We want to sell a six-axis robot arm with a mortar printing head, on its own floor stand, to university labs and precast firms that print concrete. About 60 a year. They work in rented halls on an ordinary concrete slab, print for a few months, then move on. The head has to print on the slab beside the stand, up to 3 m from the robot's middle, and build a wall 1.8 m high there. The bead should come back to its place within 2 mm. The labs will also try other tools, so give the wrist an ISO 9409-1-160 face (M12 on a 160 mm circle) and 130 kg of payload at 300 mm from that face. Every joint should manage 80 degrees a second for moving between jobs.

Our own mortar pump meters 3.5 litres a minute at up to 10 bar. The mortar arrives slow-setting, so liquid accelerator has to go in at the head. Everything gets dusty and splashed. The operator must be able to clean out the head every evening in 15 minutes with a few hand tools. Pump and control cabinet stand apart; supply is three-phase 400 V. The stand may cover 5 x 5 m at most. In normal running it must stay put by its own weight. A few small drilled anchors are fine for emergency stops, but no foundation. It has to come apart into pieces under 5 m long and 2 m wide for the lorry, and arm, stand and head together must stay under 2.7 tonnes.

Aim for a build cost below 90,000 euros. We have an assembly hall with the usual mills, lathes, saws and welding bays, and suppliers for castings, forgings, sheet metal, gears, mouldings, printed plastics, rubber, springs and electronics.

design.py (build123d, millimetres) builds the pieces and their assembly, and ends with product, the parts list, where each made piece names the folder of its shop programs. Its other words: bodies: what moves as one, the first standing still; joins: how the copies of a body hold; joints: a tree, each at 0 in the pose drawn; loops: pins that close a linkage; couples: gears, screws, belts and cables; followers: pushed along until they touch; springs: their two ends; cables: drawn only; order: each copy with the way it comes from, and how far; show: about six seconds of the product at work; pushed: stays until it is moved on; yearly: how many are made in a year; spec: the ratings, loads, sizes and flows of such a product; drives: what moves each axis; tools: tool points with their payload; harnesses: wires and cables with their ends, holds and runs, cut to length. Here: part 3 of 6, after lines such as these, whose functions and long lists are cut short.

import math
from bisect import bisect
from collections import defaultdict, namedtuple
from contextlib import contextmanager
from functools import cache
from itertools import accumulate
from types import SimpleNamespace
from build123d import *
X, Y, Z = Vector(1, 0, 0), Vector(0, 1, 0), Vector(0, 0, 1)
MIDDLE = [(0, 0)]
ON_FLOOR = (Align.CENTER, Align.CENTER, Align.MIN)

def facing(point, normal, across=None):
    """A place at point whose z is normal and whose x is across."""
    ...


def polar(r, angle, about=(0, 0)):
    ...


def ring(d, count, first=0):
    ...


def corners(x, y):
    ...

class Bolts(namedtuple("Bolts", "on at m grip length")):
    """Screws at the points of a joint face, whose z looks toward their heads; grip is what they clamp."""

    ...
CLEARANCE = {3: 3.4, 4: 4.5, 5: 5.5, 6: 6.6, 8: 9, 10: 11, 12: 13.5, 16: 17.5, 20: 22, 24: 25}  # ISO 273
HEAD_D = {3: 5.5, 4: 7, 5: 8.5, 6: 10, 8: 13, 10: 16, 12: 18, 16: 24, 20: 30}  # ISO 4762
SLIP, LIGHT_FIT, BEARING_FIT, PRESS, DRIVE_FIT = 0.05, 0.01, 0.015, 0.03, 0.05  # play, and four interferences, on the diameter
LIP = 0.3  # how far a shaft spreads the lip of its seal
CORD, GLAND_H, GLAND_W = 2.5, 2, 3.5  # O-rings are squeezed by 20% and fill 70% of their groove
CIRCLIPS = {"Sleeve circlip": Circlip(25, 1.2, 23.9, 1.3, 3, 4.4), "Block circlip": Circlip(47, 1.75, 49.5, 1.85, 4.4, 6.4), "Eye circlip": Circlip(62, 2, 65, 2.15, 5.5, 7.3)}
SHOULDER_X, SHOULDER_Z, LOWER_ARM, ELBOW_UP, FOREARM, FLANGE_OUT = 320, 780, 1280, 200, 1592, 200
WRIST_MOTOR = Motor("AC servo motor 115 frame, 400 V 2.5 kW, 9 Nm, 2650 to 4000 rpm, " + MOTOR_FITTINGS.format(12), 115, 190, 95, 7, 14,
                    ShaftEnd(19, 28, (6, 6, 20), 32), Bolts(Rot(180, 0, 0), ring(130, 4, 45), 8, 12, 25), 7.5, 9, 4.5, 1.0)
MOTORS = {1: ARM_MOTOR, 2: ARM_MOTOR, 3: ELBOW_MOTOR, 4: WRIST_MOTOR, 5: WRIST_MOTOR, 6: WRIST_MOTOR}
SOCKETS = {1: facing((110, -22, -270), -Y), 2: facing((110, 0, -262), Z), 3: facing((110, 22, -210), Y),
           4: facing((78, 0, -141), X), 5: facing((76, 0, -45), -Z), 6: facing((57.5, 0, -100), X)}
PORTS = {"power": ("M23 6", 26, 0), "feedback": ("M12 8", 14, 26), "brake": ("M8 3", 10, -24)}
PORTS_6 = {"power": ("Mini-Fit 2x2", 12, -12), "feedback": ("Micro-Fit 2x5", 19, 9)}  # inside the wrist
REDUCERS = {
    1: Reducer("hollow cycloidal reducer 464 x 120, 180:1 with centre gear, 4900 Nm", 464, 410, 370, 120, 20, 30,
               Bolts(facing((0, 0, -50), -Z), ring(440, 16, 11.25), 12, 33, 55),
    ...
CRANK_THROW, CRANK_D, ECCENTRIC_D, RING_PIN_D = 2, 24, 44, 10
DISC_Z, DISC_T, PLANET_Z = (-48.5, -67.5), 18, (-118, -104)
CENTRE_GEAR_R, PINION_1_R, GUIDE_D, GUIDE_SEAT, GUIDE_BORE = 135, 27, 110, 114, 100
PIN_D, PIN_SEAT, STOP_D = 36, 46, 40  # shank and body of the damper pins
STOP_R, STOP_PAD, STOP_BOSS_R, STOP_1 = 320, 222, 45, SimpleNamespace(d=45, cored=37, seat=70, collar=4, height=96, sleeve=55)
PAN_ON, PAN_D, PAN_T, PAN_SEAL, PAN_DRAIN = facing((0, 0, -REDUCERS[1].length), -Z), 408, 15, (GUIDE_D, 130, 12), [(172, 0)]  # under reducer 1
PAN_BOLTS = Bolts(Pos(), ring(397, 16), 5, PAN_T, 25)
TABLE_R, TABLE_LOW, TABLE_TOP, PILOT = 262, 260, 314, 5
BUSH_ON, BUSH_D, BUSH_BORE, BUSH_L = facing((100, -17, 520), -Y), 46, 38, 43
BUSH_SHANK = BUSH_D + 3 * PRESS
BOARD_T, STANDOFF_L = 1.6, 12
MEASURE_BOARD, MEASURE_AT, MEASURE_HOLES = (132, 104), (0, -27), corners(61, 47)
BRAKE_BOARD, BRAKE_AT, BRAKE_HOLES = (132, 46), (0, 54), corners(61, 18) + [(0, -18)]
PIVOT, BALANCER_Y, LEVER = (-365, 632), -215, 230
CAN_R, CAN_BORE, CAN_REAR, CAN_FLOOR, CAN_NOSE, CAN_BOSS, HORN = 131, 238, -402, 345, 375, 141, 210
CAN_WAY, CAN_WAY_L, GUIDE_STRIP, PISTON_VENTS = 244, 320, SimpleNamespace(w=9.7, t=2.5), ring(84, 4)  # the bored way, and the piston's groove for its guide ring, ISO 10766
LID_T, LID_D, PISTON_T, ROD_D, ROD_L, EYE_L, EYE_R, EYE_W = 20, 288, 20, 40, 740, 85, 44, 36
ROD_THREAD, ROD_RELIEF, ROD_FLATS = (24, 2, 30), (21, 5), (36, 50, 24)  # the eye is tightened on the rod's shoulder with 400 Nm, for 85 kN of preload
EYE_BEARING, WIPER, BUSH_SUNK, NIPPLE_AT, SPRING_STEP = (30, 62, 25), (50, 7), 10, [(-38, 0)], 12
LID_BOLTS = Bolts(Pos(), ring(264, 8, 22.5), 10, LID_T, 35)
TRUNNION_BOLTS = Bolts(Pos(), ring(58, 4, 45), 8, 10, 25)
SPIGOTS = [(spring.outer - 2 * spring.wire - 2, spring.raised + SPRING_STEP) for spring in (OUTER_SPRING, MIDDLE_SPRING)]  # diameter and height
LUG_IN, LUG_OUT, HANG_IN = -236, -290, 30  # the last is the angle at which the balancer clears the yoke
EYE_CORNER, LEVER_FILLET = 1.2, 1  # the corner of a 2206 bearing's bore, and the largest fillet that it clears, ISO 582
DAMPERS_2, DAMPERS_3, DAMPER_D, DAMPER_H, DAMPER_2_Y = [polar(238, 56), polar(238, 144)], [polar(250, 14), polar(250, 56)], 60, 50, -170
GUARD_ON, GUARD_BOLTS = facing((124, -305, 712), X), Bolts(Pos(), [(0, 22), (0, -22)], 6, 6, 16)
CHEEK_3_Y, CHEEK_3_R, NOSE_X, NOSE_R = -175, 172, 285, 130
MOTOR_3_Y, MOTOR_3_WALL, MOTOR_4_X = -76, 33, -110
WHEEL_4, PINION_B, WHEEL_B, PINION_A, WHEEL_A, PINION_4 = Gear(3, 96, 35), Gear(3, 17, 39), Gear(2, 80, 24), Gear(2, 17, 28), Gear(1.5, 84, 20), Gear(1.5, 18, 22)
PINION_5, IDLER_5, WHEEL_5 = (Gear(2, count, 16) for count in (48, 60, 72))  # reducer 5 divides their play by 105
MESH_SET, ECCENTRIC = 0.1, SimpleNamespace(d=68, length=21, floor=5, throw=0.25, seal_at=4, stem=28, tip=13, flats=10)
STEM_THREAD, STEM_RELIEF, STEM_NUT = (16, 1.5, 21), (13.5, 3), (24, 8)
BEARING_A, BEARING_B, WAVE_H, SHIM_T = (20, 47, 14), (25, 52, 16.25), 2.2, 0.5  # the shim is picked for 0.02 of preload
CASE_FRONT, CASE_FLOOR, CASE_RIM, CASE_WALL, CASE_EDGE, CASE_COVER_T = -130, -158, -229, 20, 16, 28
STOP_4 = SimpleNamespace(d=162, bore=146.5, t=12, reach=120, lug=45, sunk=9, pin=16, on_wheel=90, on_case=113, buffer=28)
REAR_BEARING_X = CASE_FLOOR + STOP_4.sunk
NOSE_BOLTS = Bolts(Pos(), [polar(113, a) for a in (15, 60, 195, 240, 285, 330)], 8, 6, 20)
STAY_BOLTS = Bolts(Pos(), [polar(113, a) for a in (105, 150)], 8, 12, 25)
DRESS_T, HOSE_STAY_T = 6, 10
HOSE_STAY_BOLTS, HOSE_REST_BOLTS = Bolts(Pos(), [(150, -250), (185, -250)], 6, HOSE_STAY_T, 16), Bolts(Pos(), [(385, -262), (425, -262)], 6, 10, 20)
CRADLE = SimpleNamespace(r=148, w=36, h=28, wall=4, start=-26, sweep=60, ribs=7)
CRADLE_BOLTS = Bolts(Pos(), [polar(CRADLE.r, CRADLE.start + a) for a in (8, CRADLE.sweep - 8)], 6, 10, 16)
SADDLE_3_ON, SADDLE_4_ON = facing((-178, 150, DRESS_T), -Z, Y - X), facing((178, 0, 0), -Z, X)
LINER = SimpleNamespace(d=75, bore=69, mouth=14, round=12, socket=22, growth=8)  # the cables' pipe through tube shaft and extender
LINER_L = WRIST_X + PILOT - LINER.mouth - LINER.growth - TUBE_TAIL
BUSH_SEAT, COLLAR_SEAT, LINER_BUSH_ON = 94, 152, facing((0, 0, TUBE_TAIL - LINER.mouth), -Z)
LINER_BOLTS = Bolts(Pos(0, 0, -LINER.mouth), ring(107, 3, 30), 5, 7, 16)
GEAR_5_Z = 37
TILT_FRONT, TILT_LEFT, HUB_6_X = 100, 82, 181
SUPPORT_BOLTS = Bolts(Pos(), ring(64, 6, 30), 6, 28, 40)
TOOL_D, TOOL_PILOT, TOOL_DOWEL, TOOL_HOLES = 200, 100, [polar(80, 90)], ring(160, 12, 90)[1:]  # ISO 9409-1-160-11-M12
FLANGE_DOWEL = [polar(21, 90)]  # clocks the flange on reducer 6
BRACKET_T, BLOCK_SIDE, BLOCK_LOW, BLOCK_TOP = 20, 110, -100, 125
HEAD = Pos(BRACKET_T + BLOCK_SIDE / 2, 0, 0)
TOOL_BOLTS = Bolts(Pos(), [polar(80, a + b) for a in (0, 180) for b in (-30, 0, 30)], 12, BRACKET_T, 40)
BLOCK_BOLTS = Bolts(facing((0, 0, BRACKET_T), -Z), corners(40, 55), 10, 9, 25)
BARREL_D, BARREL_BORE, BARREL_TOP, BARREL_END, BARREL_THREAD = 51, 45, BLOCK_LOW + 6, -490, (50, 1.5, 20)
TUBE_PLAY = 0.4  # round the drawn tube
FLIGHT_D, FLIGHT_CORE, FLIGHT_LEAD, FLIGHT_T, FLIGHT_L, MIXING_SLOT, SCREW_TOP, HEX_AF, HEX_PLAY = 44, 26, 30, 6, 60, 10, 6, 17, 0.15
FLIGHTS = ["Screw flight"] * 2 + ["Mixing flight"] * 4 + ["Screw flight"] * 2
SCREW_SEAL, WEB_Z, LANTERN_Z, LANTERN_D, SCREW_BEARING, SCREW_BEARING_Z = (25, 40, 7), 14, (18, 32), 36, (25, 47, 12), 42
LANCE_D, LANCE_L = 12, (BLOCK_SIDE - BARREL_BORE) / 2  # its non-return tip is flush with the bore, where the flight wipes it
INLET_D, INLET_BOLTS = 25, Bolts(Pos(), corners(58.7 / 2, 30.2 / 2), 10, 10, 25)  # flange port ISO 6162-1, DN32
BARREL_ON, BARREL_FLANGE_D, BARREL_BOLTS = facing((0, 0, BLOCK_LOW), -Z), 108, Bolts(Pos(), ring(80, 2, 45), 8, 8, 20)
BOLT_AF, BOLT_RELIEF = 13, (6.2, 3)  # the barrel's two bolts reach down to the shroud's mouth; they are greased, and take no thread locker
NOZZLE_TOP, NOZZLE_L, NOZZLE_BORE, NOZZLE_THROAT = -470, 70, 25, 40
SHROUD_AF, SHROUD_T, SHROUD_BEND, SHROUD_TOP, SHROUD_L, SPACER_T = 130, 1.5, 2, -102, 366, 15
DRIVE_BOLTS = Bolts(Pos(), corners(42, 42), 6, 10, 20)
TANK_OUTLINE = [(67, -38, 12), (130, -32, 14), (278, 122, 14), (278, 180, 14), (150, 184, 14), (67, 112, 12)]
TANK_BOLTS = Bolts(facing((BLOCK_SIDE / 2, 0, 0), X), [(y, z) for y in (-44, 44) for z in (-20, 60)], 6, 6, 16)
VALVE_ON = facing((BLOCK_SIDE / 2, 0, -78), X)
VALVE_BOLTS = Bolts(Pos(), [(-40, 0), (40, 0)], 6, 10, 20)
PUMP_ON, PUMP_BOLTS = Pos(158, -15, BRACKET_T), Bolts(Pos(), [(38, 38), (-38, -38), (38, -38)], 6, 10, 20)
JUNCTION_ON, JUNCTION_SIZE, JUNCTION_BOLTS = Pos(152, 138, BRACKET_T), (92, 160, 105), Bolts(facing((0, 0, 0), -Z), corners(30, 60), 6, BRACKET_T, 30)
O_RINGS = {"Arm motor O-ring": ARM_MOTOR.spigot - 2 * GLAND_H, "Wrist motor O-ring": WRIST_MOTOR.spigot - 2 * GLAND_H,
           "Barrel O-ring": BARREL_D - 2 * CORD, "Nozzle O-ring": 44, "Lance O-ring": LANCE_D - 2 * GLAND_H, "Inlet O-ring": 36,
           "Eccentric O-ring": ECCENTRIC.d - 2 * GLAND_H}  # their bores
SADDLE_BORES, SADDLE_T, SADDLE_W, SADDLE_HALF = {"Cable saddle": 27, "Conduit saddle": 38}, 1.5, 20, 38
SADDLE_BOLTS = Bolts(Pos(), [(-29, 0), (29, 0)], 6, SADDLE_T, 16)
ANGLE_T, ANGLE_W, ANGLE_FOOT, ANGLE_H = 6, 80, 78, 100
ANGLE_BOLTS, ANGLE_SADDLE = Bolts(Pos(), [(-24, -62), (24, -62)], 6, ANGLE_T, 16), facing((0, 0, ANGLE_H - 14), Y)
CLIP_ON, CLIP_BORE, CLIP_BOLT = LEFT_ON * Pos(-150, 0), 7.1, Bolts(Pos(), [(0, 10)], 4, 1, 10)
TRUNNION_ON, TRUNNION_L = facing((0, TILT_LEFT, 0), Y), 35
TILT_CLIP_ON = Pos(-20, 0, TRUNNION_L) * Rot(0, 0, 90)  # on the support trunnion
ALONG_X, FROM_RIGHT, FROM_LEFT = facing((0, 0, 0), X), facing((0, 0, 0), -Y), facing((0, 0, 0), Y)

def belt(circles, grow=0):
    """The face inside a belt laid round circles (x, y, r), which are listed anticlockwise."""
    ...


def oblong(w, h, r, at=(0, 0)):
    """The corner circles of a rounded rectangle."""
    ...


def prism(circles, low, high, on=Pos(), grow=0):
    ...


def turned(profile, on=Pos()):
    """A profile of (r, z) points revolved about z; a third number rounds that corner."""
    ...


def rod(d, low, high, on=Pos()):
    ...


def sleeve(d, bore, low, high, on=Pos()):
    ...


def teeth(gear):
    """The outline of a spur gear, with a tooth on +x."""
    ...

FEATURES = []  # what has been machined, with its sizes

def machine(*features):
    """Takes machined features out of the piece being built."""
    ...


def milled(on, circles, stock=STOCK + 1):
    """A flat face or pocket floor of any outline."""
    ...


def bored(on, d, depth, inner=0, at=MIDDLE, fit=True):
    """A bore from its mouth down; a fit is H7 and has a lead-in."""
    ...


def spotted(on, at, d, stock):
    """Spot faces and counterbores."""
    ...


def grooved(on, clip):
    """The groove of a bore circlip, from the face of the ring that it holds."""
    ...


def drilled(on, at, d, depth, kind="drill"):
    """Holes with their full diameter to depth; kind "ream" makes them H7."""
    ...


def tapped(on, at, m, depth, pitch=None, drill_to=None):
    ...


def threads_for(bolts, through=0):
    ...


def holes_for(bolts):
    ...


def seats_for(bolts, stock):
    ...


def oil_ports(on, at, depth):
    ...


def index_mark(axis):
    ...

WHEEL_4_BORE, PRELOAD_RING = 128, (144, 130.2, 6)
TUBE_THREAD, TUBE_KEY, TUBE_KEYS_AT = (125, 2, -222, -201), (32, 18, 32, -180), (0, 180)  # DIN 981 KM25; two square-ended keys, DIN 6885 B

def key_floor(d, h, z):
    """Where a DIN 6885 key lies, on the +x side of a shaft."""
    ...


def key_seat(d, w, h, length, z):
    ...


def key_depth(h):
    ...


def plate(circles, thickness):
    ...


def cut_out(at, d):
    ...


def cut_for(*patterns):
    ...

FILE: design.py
def make_dress_plate():
    """Keeps the nose's seal in, and carries the harness and the hose stay."""
    with BuildPart() as dress:
        with BuildSketch():
            add(belt([(0, 0, NOSE_R), (200, -30, 20), (200, 20, 20), (150, 95, 20)]))
            add(belt([(20, -120, 14), (8, -382, 14), (164, -380, 14), (190, -250, 14), (170, -40, 14)]))
            add(belt(oblong(80, 26, 10, (186, -380))))
            Circle(84, mode=Mode.SUBTRACT)
        extrude(amount=DRESS_T)
        cut_out([(96, -321), (119, -280), (108, -366), (151, -366)], 23)  # spare holes for Pg 16 glands
        cut_for(NOSE_BOLTS, STAY_BOLTS)
        machine(threads_for(SADDLE_BOLTS.moved(SADDLE_4_ON), DRESS_T), *(threads_for(bolts.moved(Pos(0, 0, DRESS_T)), DRESS_T) for bolts in (HOSE_STAY_BOLTS, CRADLE_BOLTS)),
                index_mark(4))
    return dress.part


def make_conduit_stay():
    with BuildPart() as stay:
        with BuildSketch():
            add(belt([(*STAY_BOLTS.at[0], 14), (-160, 196, 12), (-200, 196, 12), (-200, 140, 12), (*STAY_BOLTS.at[1], 14)]))
            Circle(98, mode=Mode.SUBTRACT)
            add(belt([(-72, 118, 8), (-140, 140, 8), (-105, 88, 8)]), mode=Mode.SUBTRACT)
        extrude(amount=DRESS_T)
        cut_for(STAY_BOLTS)
        machine(threads_for(SADDLE_BOLTS.moved(Pos(0, 0, -DRESS_T) * SADDLE_3_ON), DRESS_T))
    return stay.part


def make_hose_stay():
    with BuildPart() as stay:
        plate([(*HOSE_STAY_BOLTS.at[0], 16), (*HOSE_REST_BOLTS.at[1], 11)], HOSE_STAY_T)
        machine(holes_for(HOSE_STAY_BOLTS), threads_for(HOSE_REST_BOLTS.moved(Pos(0, 0, HOSE_STAY_T)), HOSE_STAY_T))
    return stay.part


def folded(on, legs, thickness, width):
    """A strip that starts along x of on: straight lengths and (angle, inner radius) bends in turn; a positive angle folds toward z."""
    FEATURES.append(SimpleNamespace(kind="folds", on=on, legs=legs, thickness=thickness, width=width))
    for leg in legs:
        if isinstance(leg, tuple):
            angle, radius = leg
            hinge = on * Pos(0, 0, radius + thickness if angle > 0 else -radius)
            end = on * Pos(0, 0, thickness / 2) * Face.make_rect(width, thickness, Plane.YZ)
            revolve(end, Axis(hinge.position, Plane(on).y_dir * (-1 if angle > 0 else 1)), abs(angle))
            on = hinge * Rot(0, -angle, 0) * hinge.inverse() * on
        else:
            add(on * Pos(0, -width / 2) * Solid.make_box(leg, width, thickness))
            on = on * Pos(leg, 0)


def make_saddle(bore):
    foot, rise = SADDLE_HALF - bore / 2 - 2 * SADDLE_T, bore / 2 - 2 * SADDLE_T
    with BuildPart() as saddle:
        folded(Pos(-SADDLE_HALF, 0), [foot, (90, SADDLE_T), rise, (-180, bore / 2), rise, (90, SADDLE_T), foot], SADDLE_T, SADDLE_W)
        machine(holes_for(SADDLE_BOLTS))
    return saddle.part


def make_cable_saddle():
    return make_saddle(SADDLE_BORES["Cable saddle"])


def make_conduit_saddle():
    return make_saddle(SADDLE_BORES["Conduit saddle"])


def make_cable_bracket():
    bend = 1.25 * ANGLE_T
    with BuildPart() as bracket:
        folded(facing((0, -ANGLE_FOOT, 0), Z, Y), [ANGLE_FOOT - bend - ANGLE_T, (90, bend), ANGLE_H - bend - ANGLE_T], ANGLE_T, ANGLE_W)
        machine(holes_for(ANGLE_BOLTS), threads_for(SADDLE_BOLTS.moved(ANGLE_SADDLE), ANGLE_T))
    return bracket.part


SHROUD_INSIDE = SHROUD_AF / 2 - SHROUD_T
SPACERS_AT = (SHROUD_TOP - 110, SHROUD_TOP - SHROUD_L + 8)
SHROUD_BOLTS = [Bolts(Rot(0, 0, angle) * facing((SHROUD_INSIDE, 0, SPACER_T / 2), X), MIDDLE, 5, SHROUD_T, 10) for angle in (45, 135, 225, 315)]


def make_shroud_half():
    """Half of the eight-sided shroud; the seams lie in its front and its back."""
    setback = math.tan(math.radians(22.5))
    flat, corner = 2 * (SHROUD_INSIDE - SHROUD_BEND) * setback, (45, SHROUD_BEND)
    with BuildPart() as half:
        folded(facing((SHROUD_AF / 2, 0.5, SHROUD_TOP - SHROUD_L / 2), -X, Y), [flat / 2 - 0.5, *[corner, flat] * 3, corner, flat / 2 - 0.5], SHROUD_T, SHROUD_L)
        machine(*(holes_for(bolts.moved(Pos(0, 0, z))) for bolts in SHROUD_BOLTS[:2] for z in SPACERS_AT))
    return half.part


SPACER_SCREW = facing((0, BARREL_D / 2, SPACER_T / 2), Y)


def make_shroud_spacer():
    with BuildPart() as spacer:
        plate([(*polar((SHROUD_INSIDE - 4) / math.cos(math.radians(22.5)), 22.5 + 45 * k), 4) for k in range(8)], SPACER_T)
        cut_out(MIDDLE, BARREL_D + TUBE_PLAY)
        machine(*(threads_for(bolts) for bolts in SHROUD_BOLTS), tapped(facing((0, SHROUD_INSIDE, SPACER_T / 2), Y), MIDDLE, 8, 42),
                drilled(facing((0, 0, 0), -Z), BARREL_BOLTS.at, 15.5, SPACER_T + 1))
    return spacer.part


def make_measurement_board():
    with BuildPart() as board:
        plate(oblong(*MEASURE_BOARD, 3), BOARD_T)
        cut_out(MEASURE_HOLES, 3.2)
    return board.part


def make_brake_board():
    with BuildPart() as board:
        plate(oblong(*BRAKE_BOARD, 3), BOARD_T)
        cut_out(BRAKE_HOLES, 3.2)
    return board.part


# ---------------------------------------------------------------- Turned pieces and gears

def stepped(start, *steps, edge=0.5, inside=False):
    """The (d, z) profile of steps (diameter, end) from z = start, with its outer edges chamfered."""
    way, points, z = (-1 if inside else 1), [], start
    for k, (d, end) in enumerate(steps):
        before, after = (min(edge, max(way * (d - steps[i][0]) / 2, 0)) if 0 <= i < len(steps) else edge for i in (k - 1, k + 1))
        points += [(d - 2 * way * before, z), (d, z + before), (d, end - after), (d - 2 * way * after, end)]
        z = end
    return [p for k, p in enumerate(points) if k == 0 or math.dist(p, points[k - 1]) > 1e-6]


def lathed(outside, inside=None):
    """Starts a turned piece from its outer and inner (d, z) profiles."""
    FEATURES.append(SimpleNamespace(kind="profile", outside=outside, inside=inside))
    back = inside[::-1] if inside else [(0, outside[-1][1]), (0, outside[0][1])]
    revolve(Face(Wire.make_polygon([(d / 2, 0, z) for d, z in outside + back])), Axis.Z)


def hobbed(gear, low):
    FEATURES.append(SimpleNamespace(kind="teeth", gear=gear, low=low))
    gaps = belt([(0, 0, tip_d(gear))]) - teeth(gear)
    extrude(Pos(0, 0, low) * gaps, gear.width, Z, clean=False, mode=Mode.SUBTRACT)


def tip_d(gear):
    return gear.module * (gear.teeth + 2) - 0.1


def keyway(d, w, h, low, high, turn=0):
    """A DIN 6885 keyway along the hub, turned so far from +x."""
    reach = d / 2 + h - key_depth(h) + 0.3
    FEATURES.append(SimpleNamespace(kind="keyway", w=w, reach=reach, low=low, high=high, turn=turn))
    with Locations((0, 0, low)):
        Box(reach, w, high - low, rotation=(0, 0, turn), align=(Align.MIN, Align.CENTER, Align.MIN), mode=Mode.SUBTRACT)


def make_wheel(gear, bore, key=None, key_turns=(0,)):
    with BuildPart() as wheel:
        lathed(stepped(0, (tip_d(gear), gear.width)), stepped(0, (bore, gear.width), inside=True))
        for turn in key_turns if key else ():
            keyway(bore, *key[:2], 0, gear.width, turn)
        if gear is WHEEL_4:
            machine(drilled(Pos(0, 0, gear.width), [(0, STOP_4.on_wheel)], STOP_4.pin - DRIVE_FIT, gear.width + 2, "ream"))
        hobbed(gear, 0)
    return wheel.part


KEY_B, KEY_A, KEY_5 = (10, 8, 22, -211), (8, 7, 18, -171), (6, 6, 14)
WHEEL_4_X, WHEEL_B_X, WHEEL_A_X, PINION_4_NECK = -197, -223, -182, (22, 37)


def make_axis_4_wheel():
    return make_wheel(WHEEL_4, WHEEL_4_BORE, TUBE_KEY, TUBE_KEYS_AT)


def make_second_wheel():
    return make_wheel(WHEEL_B, 32, KEY_B)


def make_first_wheel():
    return make_wheel(WHEEL_A, 25, KEY_A)


def make_axis_5_pinion():
    return make_wheel(PINION_5, 20, KEY_5)


def make_axis_5_idler():
    return make_wheel(IDLER_5, 47 - PRESS)


def make_axis_5_wheel():
    return make_wheel(WHEEL_5, 20, KEY_5)


def make_second_lay_shaft():
    low = WHEEL_B_X + WHEEL_B.width
    with BuildPart() as shaft:
        lathed(stepped(CASE_RIM - BEARING_B[2], (25 + BEARING_FIT, CASE_RIM), (32 + DRIVE_FIT, low), (tip_d(PINION_B), low + PINION_B.width), (32, CASE_FLOOR), (25 + BEARING_FIT, CASE_FLOOR + BEARING_B[2])))
        machine(key_seat(32, *KEY_B))
        hobbed(PINION_B, low)
    return shaft.part


def make_first_lay_shaft():
    low = WHEEL_B_X - 2
    with BuildPart() as shaft:
        lathed(stepped(CASE_RIM - BEARING_A[2], (20 + LIGHT_FIT, CASE_RIM), (26, low), (tip_d(PINION_A), low + PINION_A.width), (28, WHEEL_A_X), (25 + PRESS, CASE_FLOOR), (20 + LIGHT_FIT, CASE_FLOOR + BEARING_A[2])))
        machine(key_seat(25, *KEY_A))
        hobbed(PINION_A, low)
    return shaft.part


def hub_screw(motor, r):
    """A place on the axis of a hub's set screw, opposite the key."""
    return facing((-r, 0, motor.end.length / 2), -X)


def keyed_to(motor):
    d, length, key, hub = motor.end
    keyway(d, *key[:2], 0, length - 2)
    machine(tapped(hub_screw(motor, hub / 2), MIDDLE, 6, (hub - d) / 2 + 3))


def make_axis_4_pinion():
    (d, length, _, hub), (neck_d, shoulder) = WRIST_MOTOR.end, PINION_4_NECK
    end = MOTOR_4_X - WHEEL_A_X + 1
    with BuildPart() as pinion:
        lathed(stepped(0, (hub, shoulder), (tip_d(PINION_4), end)))
        add(sleeve(hub, neck_d, shoulder, end - PINION_4.width), mode=Mode.SUBTRACT)
        machine(drilled(facing((0, 0, 0), -Z), MIDDLE, d, length + 2, "ream"))
        keyed_to(WRIST_MOTOR)
        hobbed(PINION_4, end - PINION_4.width)
    return pinion.part


def make_ring(d, bore, length, edge=0.5):
    with BuildPart() as part:
        lathed(stepped(0, (d, length), edge=edge), stepped(0, (bore, length), edge=edge, inside=True))
    return part.part


def make_wheel_spacer():
    return make_ring(STOP_4.bore - 0.5, 130.2, REAR_BEARING_X - WHEEL_4_X - WHEEL_4.width)


def make_stop_ring():
    with BuildPart() as stop:
        with BuildSketch():
            Polygon((0, 0), *(polar(2 * STOP_4.reach, side * STOP_4.lug / 2 - 90) for side in (-1, 1)), align=None)
            Circle(STOP_4.reach, mode=Mode.INTERSECT)
            Circle(STOP_4.d / 2)
            Circle(STOP_4.bore / 2, mode=Mode.SUBTRACT)
        extrude(amount=STOP_4.t)
    return stop.part


ECCENTRIC_GROOVE = (O_RINGS["Eccentric O-ring"], ECCENTRIC.seal_at - GLAND_W / 2, ECCENTRIC.seal_at + GLAND_W / 2)  # diameter, z from and to


def make_eccentric_ring():
    """Its stem passes through the case's wall. A spanner on the flats turns it, both rings alike, and holds it while the nut draws it tight on its seat's floor."""
    (d, _, length), cup = STEM_THREAD, ECCENTRIC
    with BuildPart() as eccentric:
        lathed(stepped(-cup.stem, (cup.tip, -length), (d, 0), (cup.d - SLIP / 2, cup.length), edge=0.8))
        add([sleeve(cup.d, *ECCENTRIC_GROOVE), sleeve(d, STEM_RELIEF[0], -STEM_RELIEF[1], 0)], mode=Mode.SUBTRACT)
        machine(bored(Pos(0, cup.throw, cup.length), BEARING_B[1], cup.length - cup.floor), spotted(Pos(0, cup.throw, cup.floor - 1), MIDDLE, 42, 2))
        machine(*(milled(facing((side * (cup.flats + 10) / 2, 0, -length), -Z), [(0, 8, 5), (0, -8, 5)], cup.stem - length) for side in (1, -1)))
    return eccentric.part


def make_preload_ring():
    """It is ground to measure for 0.04 of preload in the tube shaft's bearings, and tried with a plain sleeve in place of the wheel."""
    return make_ring(*PRELOAD_RING)


def make_tube_liner():
    """A smooth pipe keeps the cables off the cast bores. It is fast in its bush, and has room to grow in its collar."""
    return make_ring(LINER.d, LINER.bore, LINER_L, 0)


def liner_end(socket_d, *steps):
    """Starts a piece that takes the liner's end in a socket, and opens in a rounded mouth at z = 0."""
    low = -LINER.mouth - LINER.socket
    lathed(stepped(low, *steps, edge=1), [*stepped(low, (socket_d, -LINER.mouth), (LINER.bore, 0), inside=True)[:-2], (LINER.bore, 0)])
    add(turned([(0, low), (LINER.bore / 2, low), (LINER.bore / 2, 0, LINER.round), (LINER.bore, 0), (LINER.bore, 1), (0, 1)]), mode=Mode.SUBTRACT)


def make_liner_bush():
    with BuildPart() as bush:
        liner_end(LINER.d - 3 * PRESS, (BUSH_SEAT - 2 * SLIP, -LINER.mouth), (124, 0))
        machine(seats_for(LINER_BOLTS, LINER.mouth - LINER_BOLTS.grip + 1), holes_for(LINER_BOLTS))
    return bush.part


def make_liner_collar():
    with BuildPart() as collar:
        liner_end(LINER.d + 0.8, (BUSH_SEAT, -LINER.mouth), (COLLAR_SEAT + 3 * PRESS, 0))
    return collar.part


def make_stop_pin():
    with BuildPart() as pin:
        lathed(stepped(-STOP_1.seat, (STOP_1.d + DRIVE_FIT, 0), (STOP_1.sleeve, STOP_1.collar), (STOP_1.d, STOP_1.height), edge=1))
    return pin.part


def make_damper_pin():
    """A new damper is stretched over the bead at its end. The hole lets the air out of its seat, and is tapped for a puller."""
    top = DAMPER_H + 5
    with BuildPart() as pin:
        lathed(stepped(-PIN_SEAT, (PIN_D + DRIVE_FIT, 0), (STOP_D, DAMPER_H), (STOP_D + 4, top), edge=1))
        machine(tapped(Pos(0, 0, top), MIDDLE, 16, 24, drill_to=top + PIN_SEAT + 1))
    return pin.part


def make_pilot_ring():
    return make_ring(TOOL_PILOT - SLIP, 84, 13.9)


def make_pin_washer():
    return make_ring(38, CLEARANCE[12], 5)


GUIDE_LOW, GUIDE_TOP = 128, TABLE_TOP - 1


def make_cable_guide():
    """Keeps the harness off the centre gear; the oil pan's seal runs on its lower end."""
    with BuildPart() as guide:
        lathed(stepped(GUIDE_LOW, (GUIDE_D - 2 * SLIP, TABLE_LOW + 24), (GUIDE_SEAT + 3 * PRESS, GUIDE_TOP), edge=1), stepped(GUIDE_LOW, (GUIDE_BORE, GUIDE_TOP), edge=2, inside=True))
    return guide.part


def make_cable_bush():
    """Its barb snaps behind the box's floor. The gap round the cables is packed with sealing putty, which is not drawn"""
    tip = -BUSH_L - 4
    with BuildPart() as bush:
        lathed([(BUSH_D - 1, tip), (BUSH_D + 0.8, tip + 3), (BUSH_D + 0.8, -BUSH_L), (BUSH_SHANK, -BUSH_L), (BUSH_SHANK, 0), (BUSH_D + 8, 0), (BUSH_D + 8, 3), (BUSH_D + 6, 4)],
               stepped(tip, (BUSH_BORE, 4), edge=1.5, inside=True))
    return bush.part


def make_trunnion_pin():
    shoulder = CAN_BOSS + 2.2 - HORN
    with BuildPart() as pin:
        lathed(stepped(shoulder - 18, (30 - SLIP, shoulder), (40 - SLIP, 0), (78, TRUNNION_BOLTS.grip), edge=1))
        machine(holes_for(TRUNNION_BOLTS))
    return pin.part


LEVER_BOLT = Bolts(facing((0, 0, LUG_OUT - BALANCER_Y - EYE_BEARING[2] / 2), -Z), MIDDLE, 12, 5, 25)


def make_lever_pin():
    """It ends short of its bearing's face, so that the washer clamps the inner ring."""
    face, short = LEVER_BOLT.on.position.Z, 0.5
    shoulder = face + EYE_BEARING[2]
    with BuildPart() as pin:
        lathed(stepped(face + short, (EYE_BEARING[0] - BEARING_FIT, shoulder), (PIN_D + DRIVE_FIT, 0), (48, 8)))
        fillet([pin.edges().filter_by(GeomType.CIRCLE).sort_by_distance((0, 0, z))[0] for z in (shoulder, 0)], LEVER_FILLET)
        machine(threads_for(LEVER_BOLT.moved(Pos(0, 0, short))))
    return pin.part


def make_balancer_lid():
    """To hang the balancer in or take it out, a jack screw in place of the plug pushes the piston out and takes the springs' load."""
    outside = Pos(0, 0, LID_T)
    with BuildPart() as lid:
        lathed(stepped(-4, (CAN_WAY - 2 * SLIP, 0), (LID_D, LID_T), edge=1.5))
        machine(holes_for(LID_BOLTS), tapped(outside, MIDDLE, 20, LID_T + 8, 1.5), drilled(outside, [(0, -100)], 6, LID_T + 6))  # the small hole lets the housing breathe and drain
    return lid.part

GUIDE_GROOVE = (CAN_WAY - 2 * GUIDE_STRIP.t - 2 * SLIP, -(PISTON_T + GUIDE_STRIP.w) / 2, -(PISTON_T - GUIDE_STRIP.w) / 2)  # diameter, z from and to


def make_balancer_piston():
    """Its guide ring and the rod's bush carry it at both ends, so that its rim stays 1 clear of the bore. The air passes through its four holes."""
    with BuildPart() as piston:
        lathed(stepped(-PISTON_T, (CAN_WAY - 2, 0), *SPIGOTS, edge=1.5), stepped(-PISTON_T, (CLEARANCE[20], 0), (ROD_D + SLIP, SPIGOTS[-1][1]), inside=True))
        add(sleeve(CAN_WAY, *GUIDE_GROOVE), mode=Mode.SUBTRACT)
        machine(drilled(Pos(0, 0, SPIGOTS[-1][1]), PISTON_VENTS, 20, SPIGOTS[-1][1] + PISTON_T + 1))
    return piston.part


def make_guide_ring():
    """A strip with a slanted gap, laid round the piston."""
    d, low, high = GUIDE_GROOVE
    with BuildPart() as guide:
        add(sleeve(d + 2 * GUIDE_STRIP.t, d, low + SLIP, high - SLIP))
        with Locations(Location((d / 2, 0, -PISTON_T / 2), (45, 0, 0))):
            Box(20, 6, 40, mode=Mode.SUBTRACT)
    return guide.part


def make_balancer_rod():
    (d, _, length), (af, z, width) = ROD_THREAD, ROD_FLATS
    with BuildPart() as shaft:
        lathed(stepped(0, (ROD_D, ROD_L), (d, ROD_L + length), edge=1.5))
        add(sleeve(d, ROD_RELIEF[0], ROD_L, ROD_L + ROD_RELIEF[1]), mode=Mode.SUBTRACT)
        machine(tapped(facing((0, 0, 0), -Z), MIDDLE, 20, 46), *(milled(facing(side * af / 2 + Z * z, side, Z), oblong(width, ROD_D + 4, 8.5), 3) for side in (X, -X)))
    return shaft.part


def make_rod_eye():
    (d, pitch, length), (_, bore, width) = ROD_THREAD, EYE_BEARING
    side, shank = Pos(0, 0, EYE_W / 2), facing((-EYE_L, 0, 0), -X)
    with BuildPart() as eye:
        extrude(belt([(0, 0, EYE_R), (4 - EYE_L, 18, 4), (4 - EYE_L, -18, 4)]), EYE_W / 2, both=True)
        machine(bored(side, bore - PRESS, (EYE_W + width) / 2), bored(Pos(0, 0, -width / 2), 56, (EYE_W - width + 1) / 2, fit=False),
                grooved(Pos(0, 0, width / 2), CIRCLIPS["Eye circlip"]), tapped(shank, MIDDLE, d, length + 3, pitch))
        machine(tapped(side, NIPPLE_AT, 6, 8, drill_to=EYE_W / 2 + 2), drilled(shank * Pos(0, 0, -length - 12), MIDDLE, 4, 14))  # grease way to the bearing's groove
    return eye.part


def make_idler_pin():
    end = GEAR_5_Z + 14.5  # short of its bearing's face, so that the washer clamps the inner ring
    with BuildPart() as pin:
        lathed(stepped(-5, (28 - SLIP, GEAR_5_Z + 1), (20 - BEARING_FIT, end)), stepped(-5, (CLEARANCE[8], end), edge=0, inside=True))
    return pin.part


def make_support_trunnion():
    with BuildPart() as trunnion:
        lathed(stepped(0, (80 - SLIP, 15), (80 + BEARING_FIT, 32), (88, TRUNNION_L)), stepped(0, (44, TRUNNION_L), edge=2.5, inside=True))
        machine(seats_for(SUPPORT_BOLTS, 8), holes_for(SUPPORT_BOLTS), threads_for(CLIP_BOLT.moved(TILT_CLIP_ON)))
    return trunnion.part


def make_motor_plate():
    reducer = REDUCERS[6]
    length = HUB_6_X - TILT_FRONT - reducer.flange_at - reducer.flange_t
    with BuildPart() as adapter:
        lathed(stepped(0, (reducer.flange - SLIP, length), edge=1), stepped(0, (WRIST_MOTOR.spigot, 12), (reducer.body, length), edge=1, inside=True))
        machine(drilled(facing((0, 0, 0), -Z), reducer.case_bolts.at, CLEARANCE[6], length + 1), threads_for(WRIST_MOTOR.bolts))
    return adapter.part


def make_tool_flange():
    face = FLANGE_OUT - HUB_6_X
    with BuildPart() as flange:
        lathed(stepped(-3, (TOOL_D, face), edge=1), stepped(-3, (REDUCERS[6].hub, 0), (28, face - 8), (TOOL_PILOT, face), edge=1, inside=True))
        machine(holes_for(REDUCERS[6].hub_bolts), tapped(Pos(0, 0, face), TOOL_HOLES, 12, 27), drilled(Pos(0, 0, face), TOOL_DOWEL, 12, 14, "ream"),
                drilled(REDUCERS[6].hub_bolts.seat, FLANGE_DOWEL, 6, 13, "ream"), index_mark(6))
    return flange.part


# ---------------------------------------------------------------- Printing head

INLET_Z, LANCE_RING = -10, Pos(0, 0, 5 - LANCE_L)
INLET_ON, CLEANING_ON = facing((0, -BLOCK_SIDE / 2, INLET_Z), -Y), facing((0, BARREL_BORE / 2 + 15, INLET_Z), Y)  # the plug is sunk, so that it leaves no dead leg
SLEEVE_D, SLEEVE_TOP, SOCKET_TOP, SHAFT_TOP, SCREW_END = 32, BLOCK_TOP - 9, SCREW_TOP + 24, SCREW_TOP + 35, SCREW_TOP - len(FLIGHTS) * FLIGHT_L
BEARING_TOP, SLEEVE_GROOVE_Z = SCREW_BEARING_Z + SCREW_BEARING[2], SCREW_BEARING_Z - CIRCLIPS["Sleeve circlip"].groove_w
# Above its hexagon the shaft ends in a round pilot, whose O-ring shuts the way through the sleeve; a bonded seal under the draw bolt backs it up
SHAFT_PILOT, SHAFT_RING, SHAFT_GROOVE, BONDED_SEAL = 16, (13.5, 1.5), (13.6, SHAFT_TOP - 5.5, SHAFT_TOP - 3.5), (14, 8.7, 1)
DRAW_BOLT = Bolts(Pos(0, 0, SHAFT_TOP), MIDDLE, 8, 38, 60)
SCREW_BOLT = Bolts(facing((0, 0, SCREW_END + 1), -Z), MIDDLE, 8, 3, 20)


def make_head_bracket():
    back = facing((0, 0, 0), -Z)
    with BuildPart() as bracket:
        with BuildSketch() as outline:
            Circle(TOOL_D / 2)
            add(belt(oblong(170, 130, 16, (125, -5))))
            add(belt(oblong(96, 220, 16, (152, 110))))
            fillet(outline.vertices().sort_by_distance((104, 60, 0))[0], 10)
        extrude(amount=BRACKET_T)
        cut_out([tuple(PUMP_ON.position)[:2]], 62)
        machine(bored(back, TOOL_PILOT, 6), drilled(back, [(x, -y) for x, y in TOOL_DOWEL], 12, 13, "ream"), seats_for(BLOCK_BOLTS, 12))
        machine(holes_for(BLOCK_BOLTS), holes_for(JUNCTION_BOLTS.moved(JUNCTION_ON)), holes_for(TOOL_BOLTS), threads_for(PUMP_BOLTS.moved(PUMP_ON)))
    return bracket.part


def make_feed_block():
    """Its own bore is the mortar's way; each port is sealed at the edge of the stream."""
    top, ring_seat = Pos(0, 0, BLOCK_TOP), BARREL_TOP + GLAND_H
    from_below = lambda d, low, high, **how: bored(facing((0, 0, low), -Z), d, high - low, **how)
    from_above = lambda d, low, high, **how: bored(Pos(0, 0, high), d, high - low, **how)
    (_, seal_d, seal_w), mouth = SCREW_SEAL, BEARING_TOP + 6
    with BuildPart() as block:
        with Locations((0, 0, BLOCK_LOW)):
            Box(BLOCK_SIDE, BLOCK_SIDE, BLOCK_TOP - BLOCK_LOW, align=ON_FLOOR)
        machine(from_below(BARREL_D + TUBE_PLAY, BLOCK_LOW, ring_seat), from_below(BARREL_BORE, ring_seat, WEB_Z - seal_w, fit=False),
                from_below(seal_d, WEB_Z - seal_w, WEB_Z), threads_for(BARREL_BOLTS.moved(BARREL_ON)))
        machine(bored(top, 70, 4), from_above(50, mouth, BLOCK_TOP - 4, fit=False), from_above(SCREW_BEARING[1], SCREW_BEARING_Z, mouth), from_above(seal_d, LANTERN_Z[1], SCREW_BEARING_Z),
                from_above(LANTERN_D, *LANTERN_Z, fit=False), from_above(SCREW_SEAL[0] + 3, WEB_Z - 1, LANTERN_Z[0], fit=False),
                grooved(Pos(0, 0, BEARING_TOP), CIRCLIPS["Block circlip"]), threads_for(DRIVE_BOLTS.moved(top)))
        # mortar inlet, cleaning port, accelerator lance, weep holes
        machine(drilled(INLET_ON, MIDDLE, INLET_D, 40), threads_for(INLET_BOLTS.moved(INLET_ON)), spotted(CLEANING_ON, MIDDLE, 28, 18), oil_ports(CLEANING_ON, MIDDLE, 24),
                bored(VALVE_ON, LANCE_D, LANCE_L + 2), *(drilled(facing(side * BLOCK_SIDE / 2 + Z * (LANTERN_Z[0] + 4.5), side), MIDDLE, 10, 38) for side in (Y, -Y)))
        machine(threads_for(BLOCK_BOLTS.moved(HEAD.inverse() * ALONG_X)), threads_for(TANK_BOLTS), threads_for(VALVE_BOLTS.moved(VALVE_ON)))
    return block.part


def make_barrel():
    """A wear part. For the daily wash the nozzle is unscrewed by hand, the two bolts behind it are undone, and it comes off with its shroud."""
    d, _, length = BARREL_THREAD
    with BuildPart() as barrel:
        lathed([(d - 2, BARREL_END), (d, BARREL_END + 1), (d, BARREL_END + length + 4), (BARREL_D, BARREL_END + length + 4.5), (BARREL_D, BARREL_TOP)],
               [(BARREL_BORE, BARREL_END), (BARREL_BORE, BARREL_TOP)])
    return barrel.part


def make_barrel_flange():
    with BuildPart() as flange:
        plate([(0, 0, BARREL_FLANGE_D / 2)], BARREL_BOLTS.grip)
        cut_out(MIDDLE, BARREL_D + TUBE_PLAY)
        cut_for(BARREL_BOLTS)
    return flange.part


BARREL_BOLT_L = BLOCK_LOW - BARREL_BOLTS.grip - SHROUD_TOP + SHROUD_L


def make_barrel_bolt():
    """The holes in both spacers lead it to its thread."""
    m, length = BARREL_BOLTS.m, BARREL_BOLTS.length
    with BuildPart() as bolt:
        lathed([(m - 2, -length), (m, 1 - length), (m, 0)])
        add(sleeve(m, BOLT_RELIEF[0], -BOLT_RELIEF[1], 0), mode=Mode.SUBTRACT)
        extrude(hexagon(BOLT_AF), BARREL_BOLT_L, Z)
    return bolt.part


def make_nozzle():
    """It is screwed by hand onto its O-ring, which seals and locks it."""
    d, _, length = BARREL_THREAD
    with BuildPart() as nozzle:
        lathed([(36, -NOZZLE_L), (38, 1 - NOZZLE_L), (48, 16 - NOZZLE_L), (124, -10), (124, -1), (122, 0)],
               [(NOZZLE_BORE, -NOZZLE_L), (NOZZLE_BORE, 18 - NOZZLE_L), (NOZZLE_THROAT, -length - GLAND_H), (d, -length - GLAND_H), (d, -1), (d + 2, 0)])
    return nozzle.part


def hexagon(af):
    return Face(Wire.make_polygon(ring(af / math.cos(math.radians(30)), 6)))


def make_screw_flight(slots=()):
    """Two right-hand turns of the screw; eight segments are threaded on the hexagon shaft."""
    groove = Face(Wire.make_polygon([(r, 0, z) for r, z in ((FLIGHT_CORE / 2, 0), (FLIGHT_D / 2 + 1, 0), (FLIGHT_D / 2 + 1, FLIGHT_LEAD - FLIGHT_T), (FLIGHT_CORE / 2, FLIGHT_LEAD - FLIGHT_T))]))
    turn = Solid.sweep(groove, Edge.make_helix(FLIGHT_LEAD, FLIGHT_LEAD, FLIGHT_CORE / 2), is_frenet=True)
    with BuildPart() as flight:
        Cylinder(FLIGHT_D / 2, FLIGHT_L, align=ON_FLOOR, rotation=(0, 0, 45))
        for k in range(-1, FLIGHT_L // FLIGHT_LEAD + 1):
            add(Pos(0, 0, k * FLIGHT_LEAD + FLIGHT_T / 2) * turn, mode=Mode.SUBTRACT, clean=False)
        extrude(hexagon(HEX_AF + HEX_PLAY), FLIGHT_L, Z, clean=False, mode=Mode.SUBTRACT)
        for way in slots:
            machine(milled(facing(way * (FLIGHT_CORE - 1) / 2, way, Z), [(FLIGHT_L + 6, 0, MIXING_SLOT / 2), (-6, 0, MIXING_SLOT / 2)], (FLIGHT_D - FLIGHT_CORE) / 2 + 1))
    return flight.part


def make_mixing_flight():
    """Its flight is cut into paddles, between which the mortar slips back and is sheared."""
    return make_screw_flight((X, Y, -X, -Y))


def make_screw_shaft():
    with BuildPart() as shaft:
        lathed([(SHAFT_PILOT - SLIP, SOCKET_TOP - 1), (SHAFT_PILOT - SLIP, SHAFT_TOP - 0.5), (SHAFT_PILOT - SLIP - 1, SHAFT_TOP)])
        add(sleeve(SHAFT_PILOT, *SHAFT_GROOVE), mode=Mode.SUBTRACT)
        extrude(Pos(0, 0, SCREW_END + 1) * hexagon(HEX_AF), SOCKET_TOP - SCREW_END - 2, Z)
        machine(threads_for(SCREW_BOLT), threads_for(DRAW_BOLT))
    return shaft.part


def make_drive_sleeve():
    """Keyed to the gearbox, it drives the shaft by a hexagon socket; both seals run on its hardened track."""
    clip, seat = CIRCLIPS["Sleeve circlip"], SLEEVE_TOP - 32
    with BuildPart() as coupling:
        lathed(stepped(SCREW_TOP, (SCREW_BEARING[0] + BEARING_FIT, BEARING_TOP), (SLEEVE_D, SLEEVE_TOP), edge=1),
               [(HEX_AF, SCREW_TOP), (HEX_AF, SOCKET_TOP),  # a cone leads the O-ring in
                *stepped(SOCKET_TOP + 2, (SHAFT_PILOT, SHAFT_TOP), (CLEARANCE[8], DRAW_BOLT.seat.position.Z - BONDED_SEAL[2]), (15, seat), (20, SLEEVE_TOP), edge=0, inside=True)])
        add(sleeve(SLEEVE_D, clip.groove, SLEEVE_GROOVE_Z, SCREW_BEARING_Z), mode=Mode.SUBTRACT)
        extrude(Pos(0, 0, SCREW_TOP) * hexagon(HEX_AF + HEX_PLAY), SOCKET_TOP - SCREW_TOP, Z, mode=Mode.SUBTRACT)
        keyway(20, *KEY_5[:2], seat + 6, SLEEVE_TOP)
    return coupling.part


TANK_W, TANK_WALL, TANK_FILLER, TANK_OUTLET = 72, 3, Pos(190, 0, 192), facing((110, 44, -22), Y)
INSERT_D, INSERT_L, INSERT_FLANGE = 14, 11, 1.5
TANK_PANEL, TANK_LEVEL = [(160, 24, 6), (196, 54, 6), (206, 108, 6), (146, 96, 6)], [(250, 128, 3), (278, 133, 3)]  # raised on its left side: a stiffening panel and the filling mark


def make_accelerator_tank():
    with BuildPart() as tank:
        add(prism(TANK_OUTLINE, -TANK_W / 2, TANK_W / 2, FROM_RIGHT))
        fillet(tank.edges().filter_by(Axis.Y, reverse=True), 8)
        add(prism(oblong(BLOCK_SIDE, 110, 8, (0, 20)), 0, TANK_BOLTS.grip, TANK_BOLTS.on))
        add([rod(44, 0, 14, TANK_FILLER), rod(24, -10, -INSERT_FLANGE, TANK_OUTLET)])
        add([prism(outline, -TANK_W / 2 - 2, 0, FROM_RIGHT) for outline in (TANK_PANEL, TANK_LEVEL)])
        room = prism(TANK_OUTLINE, TANK_WALL - TANK_W / 2, TANK_W / 2 - TANK_WALL, FROM_RIGHT, -TANK_WALL)
        add([room.fillet(5, room.edges().filter_by(Axis.Y, reverse=True)), rod(34, -8, 14, TANK_FILLER)], mode=Mode.SUBTRACT)
        add([rod(CLEARANCE[6], 0, TANK_BOLTS.grip, TANK_BOLTS.on * Pos(*p)) for p in TANK_BOLTS.at], mode=Mode.SUBTRACT)
        add(rod(INSERT_D + 0.3, -14, 0, TANK_OUTLET), mode=Mode.SUBTRACT)
    return tank.part


def make_hose_guard():
    """A block on the lower arm's front, with a slot for a hose strap."""
    with BuildPart() as guard:
        plate(oblong(62, 72, 6), 16)
        fillet(guard.faces().sort_by(Axis.Z)[-1].edges(), 3)
        Box(70, 26, 8, mode=Mode.SUBTRACT)
        machine(seats_for(GUARD_BOLTS, 11), holes_for(GUARD_BOLTS))
    return guard.part


def make_hose_rest():
    (x0, y), (x1, _) = HOSE_REST_BOLTS.at
    with BuildPart() as rest:
        plate(oblong(84, 32, 10, ((x0 + x1) / 2, y)), 24)
        fillet(rest.faces().sort_by(Axis.Z)[-1].edges(), 6)
        machine(seats_for(HOSE_REST_BOLTS, 15), holes_for(HOSE_REST_BOLTS))
    return rest.part


def make_hose_cradle():
    """A ribbed trough that leads a hose round the nose."""
    with BuildPart() as cradle:
        with BuildSketch(Plane.XZ.rotated((0, 0, CRADLE.start))):
            with Locations((CRADLE.r, 0)):
                Rectangle(CRADLE.w, CRADLE.h, align=(Align.CENTER, Align.MIN))
            with Locations((CRADLE.r, CRADLE_BOLTS.grip)):
                RectangleRounded(CRADLE.w - 2 * CRADLE.wall, CRADLE.h, 7, align=(Align.CENTER, Align.MIN), mode=Mode.SUBTRACT)
        revolve(axis=Axis.Z, revolution_arc=CRADLE.sweep)
        with PolarLocations(CRADLE.r + CRADLE.w / 2 + 1, CRADLE.ribs, CRADLE.start + 3, CRADLE.sweep - 6, endpoint=True):
            Box(6, CRADLE.wall, CRADLE.h, align=ON_FLOOR)
        cut_for(CRADLE_BOLTS)
        add(rod(8, 0, 2, Pos((SADDLE_4_ON * Pos(*SADDLE_BOLTS.at[0])).position)), mode=Mode.SUBTRACT)  # room for the tip of the saddle's screw
    return cradle.part


# ---------------------------------------------------------------- Bought: servo motors (z = 0 is the flange, the shaft points to +z)

def motor_inside(motor):
    """Diameter, bore and z from and to of what the case holds."""
    d, z = (lambda v: round(v * motor.side / 180)), (lambda v: round(v * motor.length / 330))
    return SimpleNamespace(shaft=d(40), bearing=(d(80), d(40), 0, z(18)), bearings_at=(z(-22), z(-276)), stator=(d(148), d(92), z(-195), z(-40)),
                           brake=(d(136), d(46), z(-250), z(-205)), disc=(d(110), z(-222), z(-216)), resolver=(d(74), d(50), z(-312), z(-286)))


def make_motor_case(axis):
    motor, socket = MOTORS[axis], SOCKETS[axis]
    inside, side, flange = motor_inside(motor), motor.side, motor.bolts.grip
    cap = round(0.86 * motor.length)
    notch = motor.bolts.at[0][0] - HEAD_D[motor.bolts.m] / 2 - 2
    with BuildPart() as case:
        with BuildSketch(Plane.XY.offset(-motor.length)):
            Rectangle(side, side)
            with Locations(*corners(notch + side / 2, notch + side / 2)):
                RectangleRounded(side, side, HEAD_D[motor.bolts.m] / 2, mode=Mode.SUBTRACT)
        extrude(amount=motor.length - flange)
        add(turned([(0.36 * side, -motor.length), (side, -motor.length), (side, -cap), (0.62 * side, -cap)]), mode=Mode.SUBTRACT)
        for z in (-cap, inside.brake[3] + 4):  # seams of the end cap and the brake's housing
            add(prism(oblong(2 * side, 2 * side, 1), z, z + 1.5) - prism(oblong(side - 2, side - 2, 1), z, z + 1.5), mode=Mode.SUBTRACT)
        add(prism(oblong(side, side, motor.corner), -flange, 0))
        r = (motor.spigot - SLIP) / 2
        add(turned([(0, 0), (r, 0), (r, 1.5), (r - 2, 1.5), (r - 2, 5), (r, 5), (r, motor.spigot_h - 0.5), (r - 0.5, motor.spigot_h), (0, motor.spigot_h)]))
        if axis == 6:  # sunk sockets
            add([prism(oblong(12, size, 1, (0, y)), -9, 1, socket) for _, size, y in PORTS_6.values()], mode=Mode.SUBTRACT)
        else:
            add([rod(size, -24 if axis == 4 else -36, 0, socket * Pos(0, y)) for _, size, y in PORTS.values()])
        if axis not in (4, 6):  # the block that angles them
            add(prism(oblong(26, 68, 3, (-12, 1)), -36, -10, socket))
        rooms = [(d, low, high) for d, _, low, high in (inside.stator, inside.brake, inside.resolver)] + [(inside.bearing[0], z, z + inside.bearing[3]) for z in inside.bearings_at]
        rooms += [(motor.end.hub + 6, -1, 20), (inside.shaft + 0.2, -3, 0), (inside.bearing[0] - 12, 6 - motor.length, -3), (inside.brake[0] - 8, inside.brake[2], inside.bearings_at[0] - 3)]
        for room in rooms:
            add(rod(*room), mode=Mode.SUBTRACT)
        machine(holes_for(motor.bolts))
    return case.part


def make_motor_rotor(motor):
    inside, end = motor_inside(motor), motor.end
    r = (end.d + BEARING_FIT) / 2
    with BuildPart() as rotor:
        add([rod(inside.shaft, inside.resolver[2], 0), rod(*inside.disc)])
        add([rod(bore - 1.5, low + 4, high - 4) for _, bore, low, high in (inside.stator, inside.resolver)])
        add([turned([(0, 0), (r, 0), (r, end.length - 1), (r - 1, end.length), (0, end.length)]), shaft_key(end.d, end.key, end.length / 2)])
    return rotor.part


def make_motor_stator(motor):
    d, bore, low, high = motor_inside(motor).stator
    with BuildPart() as stator:
        add(sleeve(d, bore, low, high))
        with Locations((0, 0, low)), PolarLocations((d + bore) / 4 - 2, 12):
            Box((d - bore) / 4, 3, high - low, align=ON_FLOOR, mode=Mode.SUBTRACT)  # gaps between the twelve coils
    return stator.part


def make_motor_brake(motor):
    d, low, high = motor_inside(motor).disc
    with BuildPart() as brake:
        add(sleeve(*motor_inside(motor).brake))
        add(rod(d + 3, low - 0.2, high + 0.2), mode=Mode.SUBTRACT)
    return brake.part


def make_resolver(motor):
    with BuildPart() as resolver:
        add(sleeve(*motor_inside(motor).resolver))
    return resolver.part


def make_sealed_bearing(d, bore, low, high):
    a, b = (2 * bore + d) / 3, (bore + 2 * d) / 3
    with BuildPart() as bearing:
        add(sleeve(d, bore, low, high))
        add([sleeve(b, a, low, low + 1), sleeve(b, a, high - 1, high)], mode=Mode.SUBTRACT)
    return bearing.part


# ---------------------------------------------------------------- Bought: reducers
# Their spur teeth and rollers, and the discs of the two compact ones, are not drawn

def reducer_inside(reducer):
    """The pin ring's bore, the carrier's journal, the seal's and the main bearings' z."""
    if reducer.pins:
        return SimpleNamespace(bore=reducer.body - 24, journal=reducer.body - 64, seal=(-19, -10), bearings=((-38, -20), (-96, -78)), end=-102)
    return SimpleNamespace(bore=reducer.body - 12, journal=reducer.body - 36, seal=(-13, -6), bearings=((-26, -14), (-58, -46)), end=-62)


def carrier_posts(reducer):
    """Three posts join the carrier's halves through windows in the discs."""
    outer = reducer_inside(reducer).bore / 2 - 41
    return [[*((*polar(outer, a + b), 14) for b in (-20, 0, 20)), (*polar(reducer.crank - 14, a), 12)] for a in (60, 180, 300)]


def spigot_groove(reducer):
    return Pos(0, 0, 8 - reducer.flange_at if bolted_through(reducer) else -8 - reducer.flange_at - reducer.flange_t)


def make_reducer_case(reducer):
    inside = reducer_inside(reducer)
    between = inside.bearings[1][1], inside.bearings[0][0]
    with BuildPart() as case:
        lathed(stepped(-reducer.length, (reducer.body - SLIP, -reducer.flange_at - reducer.flange_t), (reducer.flange, -reducer.flange_at), (reducer.body - SLIP, inside.seal[1]), edge=1),
               stepped(-reducer.length, (inside.bore, inside.seal[1]), inside=True))
        add([rod(RING_PIN_D, *between, Pos(*p)) for p in ring(inside.bore, reducer.pins)] or sleeve(inside.bore + 2, inside.bore - 8, *between))
        if reducer is REDUCERS[1]:
            machine(threads_for(reducer.case_bolts, reducer.flange_t), threads_for(PAN_BOLTS.moved(PAN_ON)))
        else:
            add(sleeve(reducer.flange, reducer.body - 2 * GLAND_H, -GLAND_W / 2, GLAND_W / 2, spigot_groove(reducer)), mode=Mode.SUBTRACT)
            machine(holes_for(reducer.case_bolts))
    return case.part


def make_reducer_carrier(reducer):
    inside = reducer_inside(reducer)
    (front_low, front_high), (rear_low, rear_high) = inside.bearings
    with BuildPart() as carrier:
        lathed(stepped(inside.end, (inside.journal + 8, rear_low), (inside.journal, front_high), (reducer.hub - SLIP, 0), edge=1), [(2 * reducer.sun + 0.1, inside.end), (2 * reducer.sun + 0.1, 0)])
        if reducer is not REDUCERS[1]:
            add(rod(2 * reducer.sun + 2, -8, 0))  # sealing cap
        if reducer is REDUCERS[5]:
            add(rod(32.1, rear_low, rear_high), mode=Mode.SUBTRACT)  # the input shaft's bearing
        if reducer is REDUCERS[6]:
            add(rod(WRIST_MOTOR.end.hub + 2, inside.end, rear_high), mode=Mode.SUBTRACT)  # room for the input gear's hub
            machine(drilled(Pos(), FLANGE_DOWEL, 6, 10, "ream"))
        if reducer.pins:
            add(rod(inside.bore, rear_high, front_low), mode=Mode.SUBTRACT)
            add([prism(post, rear_high, front_low) for post in carrier_posts(reducer)])
            add([rod(CRANK_D + 0.1, inside.end, -12, Pos(*p)) for p in ring(2 * reducer.crank, 3)], mode=Mode.SUBTRACT)
        machine(holes_for(reducer.hub_bolts) if bolted_through(reducer) else threads_for(reducer.hub_bolts))
    return carrier.part


def make_main_bearing(reducer):
    inside = reducer_inside(reducer)
    return make_sealed_bearing(inside.bore, inside.journal, 0, inside.bearings[0][1] - inside.bearings[0][0])


def make_reducer_seal(reducer):
    inside = reducer_inside(reducer)
    r, outer, width = reducer.hub / 2, inside.bore / 2, inside.seal[1] - inside.seal[0]
    with BuildPart() as seal:
        add(turned([(r + 1, 0), (outer, 0), (outer, width), (outer - 1.5, width), (outer - 1.5, 2), (r + 2.5, 2), (r + 2, width - 1), (r - LIP, width - 1), (r - LIP, width - 3)]))
    return seal.part


def bolted_through(reducer):
    return reducer in (REDUCERS[1], REDUCERS[5])


def make_crankshaft(reducer):
    with BuildPart() as crank:
        add([rod(CRANK_D, PLANET_Z[0], -12.2), rod(2 * (reducer.crank - reducer.sun) - 0.4, *PLANET_Z)])
        add([rod(ECCENTRIC_D, z - DISC_T / 2, z + DISC_T / 2, Pos(side * CRANK_THROW, 0)) for z, side in zip(DISC_Z, (1, -1))])
    return crank.part


def make_cycloidal_disc(reducer):
    """One lobe fewer than the ring has pins; the second disc is the same one turned over."""
    radius, pins, rim = reducer_inside(reducer).bore / 2, reducer.pins, []
    for k in range(10 * (pins - 1)):
        t = 36 * k / (pins - 1)
        centre = Vector(polar(radius, t)) - Vector(polar(CRANK_THROW, pins * t + 90))
        outward = (Vector(polar(radius, t)) - Vector(polar(CRANK_THROW * pins, pins * t + 90))).normalized()
        rim.append(centre - outward * (RING_PIN_D / 2 + 0.15))
    with BuildPart() as disc:
        extrude(Pos(0, 0, -DISC_T / 2) * Face(Wire([Edge.make_spline((rim + rim[:1])[k:k + 11]) for k in range(0, len(rim), 10)])), DISC_T, Z)
        add([prism(post, -DISC_T, DISC_T, grow=CRANK_THROW + 1) for post in carrier_posts(reducer)], mode=Mode.SUBTRACT)
        cut_out(ring(2 * reducer.crank, 3), ECCENTRIC_D + 0.1)
        cut_out(MIDDLE, 2 * (reducer.sun + CRANK_THROW + 2))
    return disc.part


def make_input_gear(motor, d, low, high):
    with BuildPart() as gear:
        add([rod(motor.end.hub, 0, min(motor.end.length + 6, low)), rod(min(d, motor.end.hub), 0, low), rod(d, low, high)])
        bored_for(motor)
    return gear.part


def bored_for(motor):
    """The bore, keyway and set screw's thread of a bought gear on a motor."""
    add(rod(motor.end.d, 0, motor.end.length + 1), mode=Mode.SUBTRACT)
    keyed_to(motor)


def make_centre_gear():
    with BuildPart() as gear:
        lathed(stepped(PLANET_Z[0], (2 * REDUCERS[1].sun, 3), (2 * CENTRE_GEAR_R - 0.4, 17)), stepped(PLANET_Z[0], (GUIDE_D + 0.5, 17), inside=True))
    return gear.part


def shaft_key(d, key, z):
    """The key that comes in the shaft of a bought unit."""
    w, h, length = key
    return prism([((length - w) / 2, 0, w / 2), ((w - length) / 2, 0, w / 2)], 0, h, key_floor(d, h, z))


def make_reducer_5_input():
    middle = GEAR_5_Z + WHEEL_5.width / 2
    with BuildPart() as shaft:
        add([rod(20 + PRESS, -27.8, GEAR_5_Z + WHEEL_5.width), rod(32, 10.05, 21.95), rod(26, 26.2, GEAR_5_Z), shaft_key(20, KEY_5, middle)])
    return shaft.part
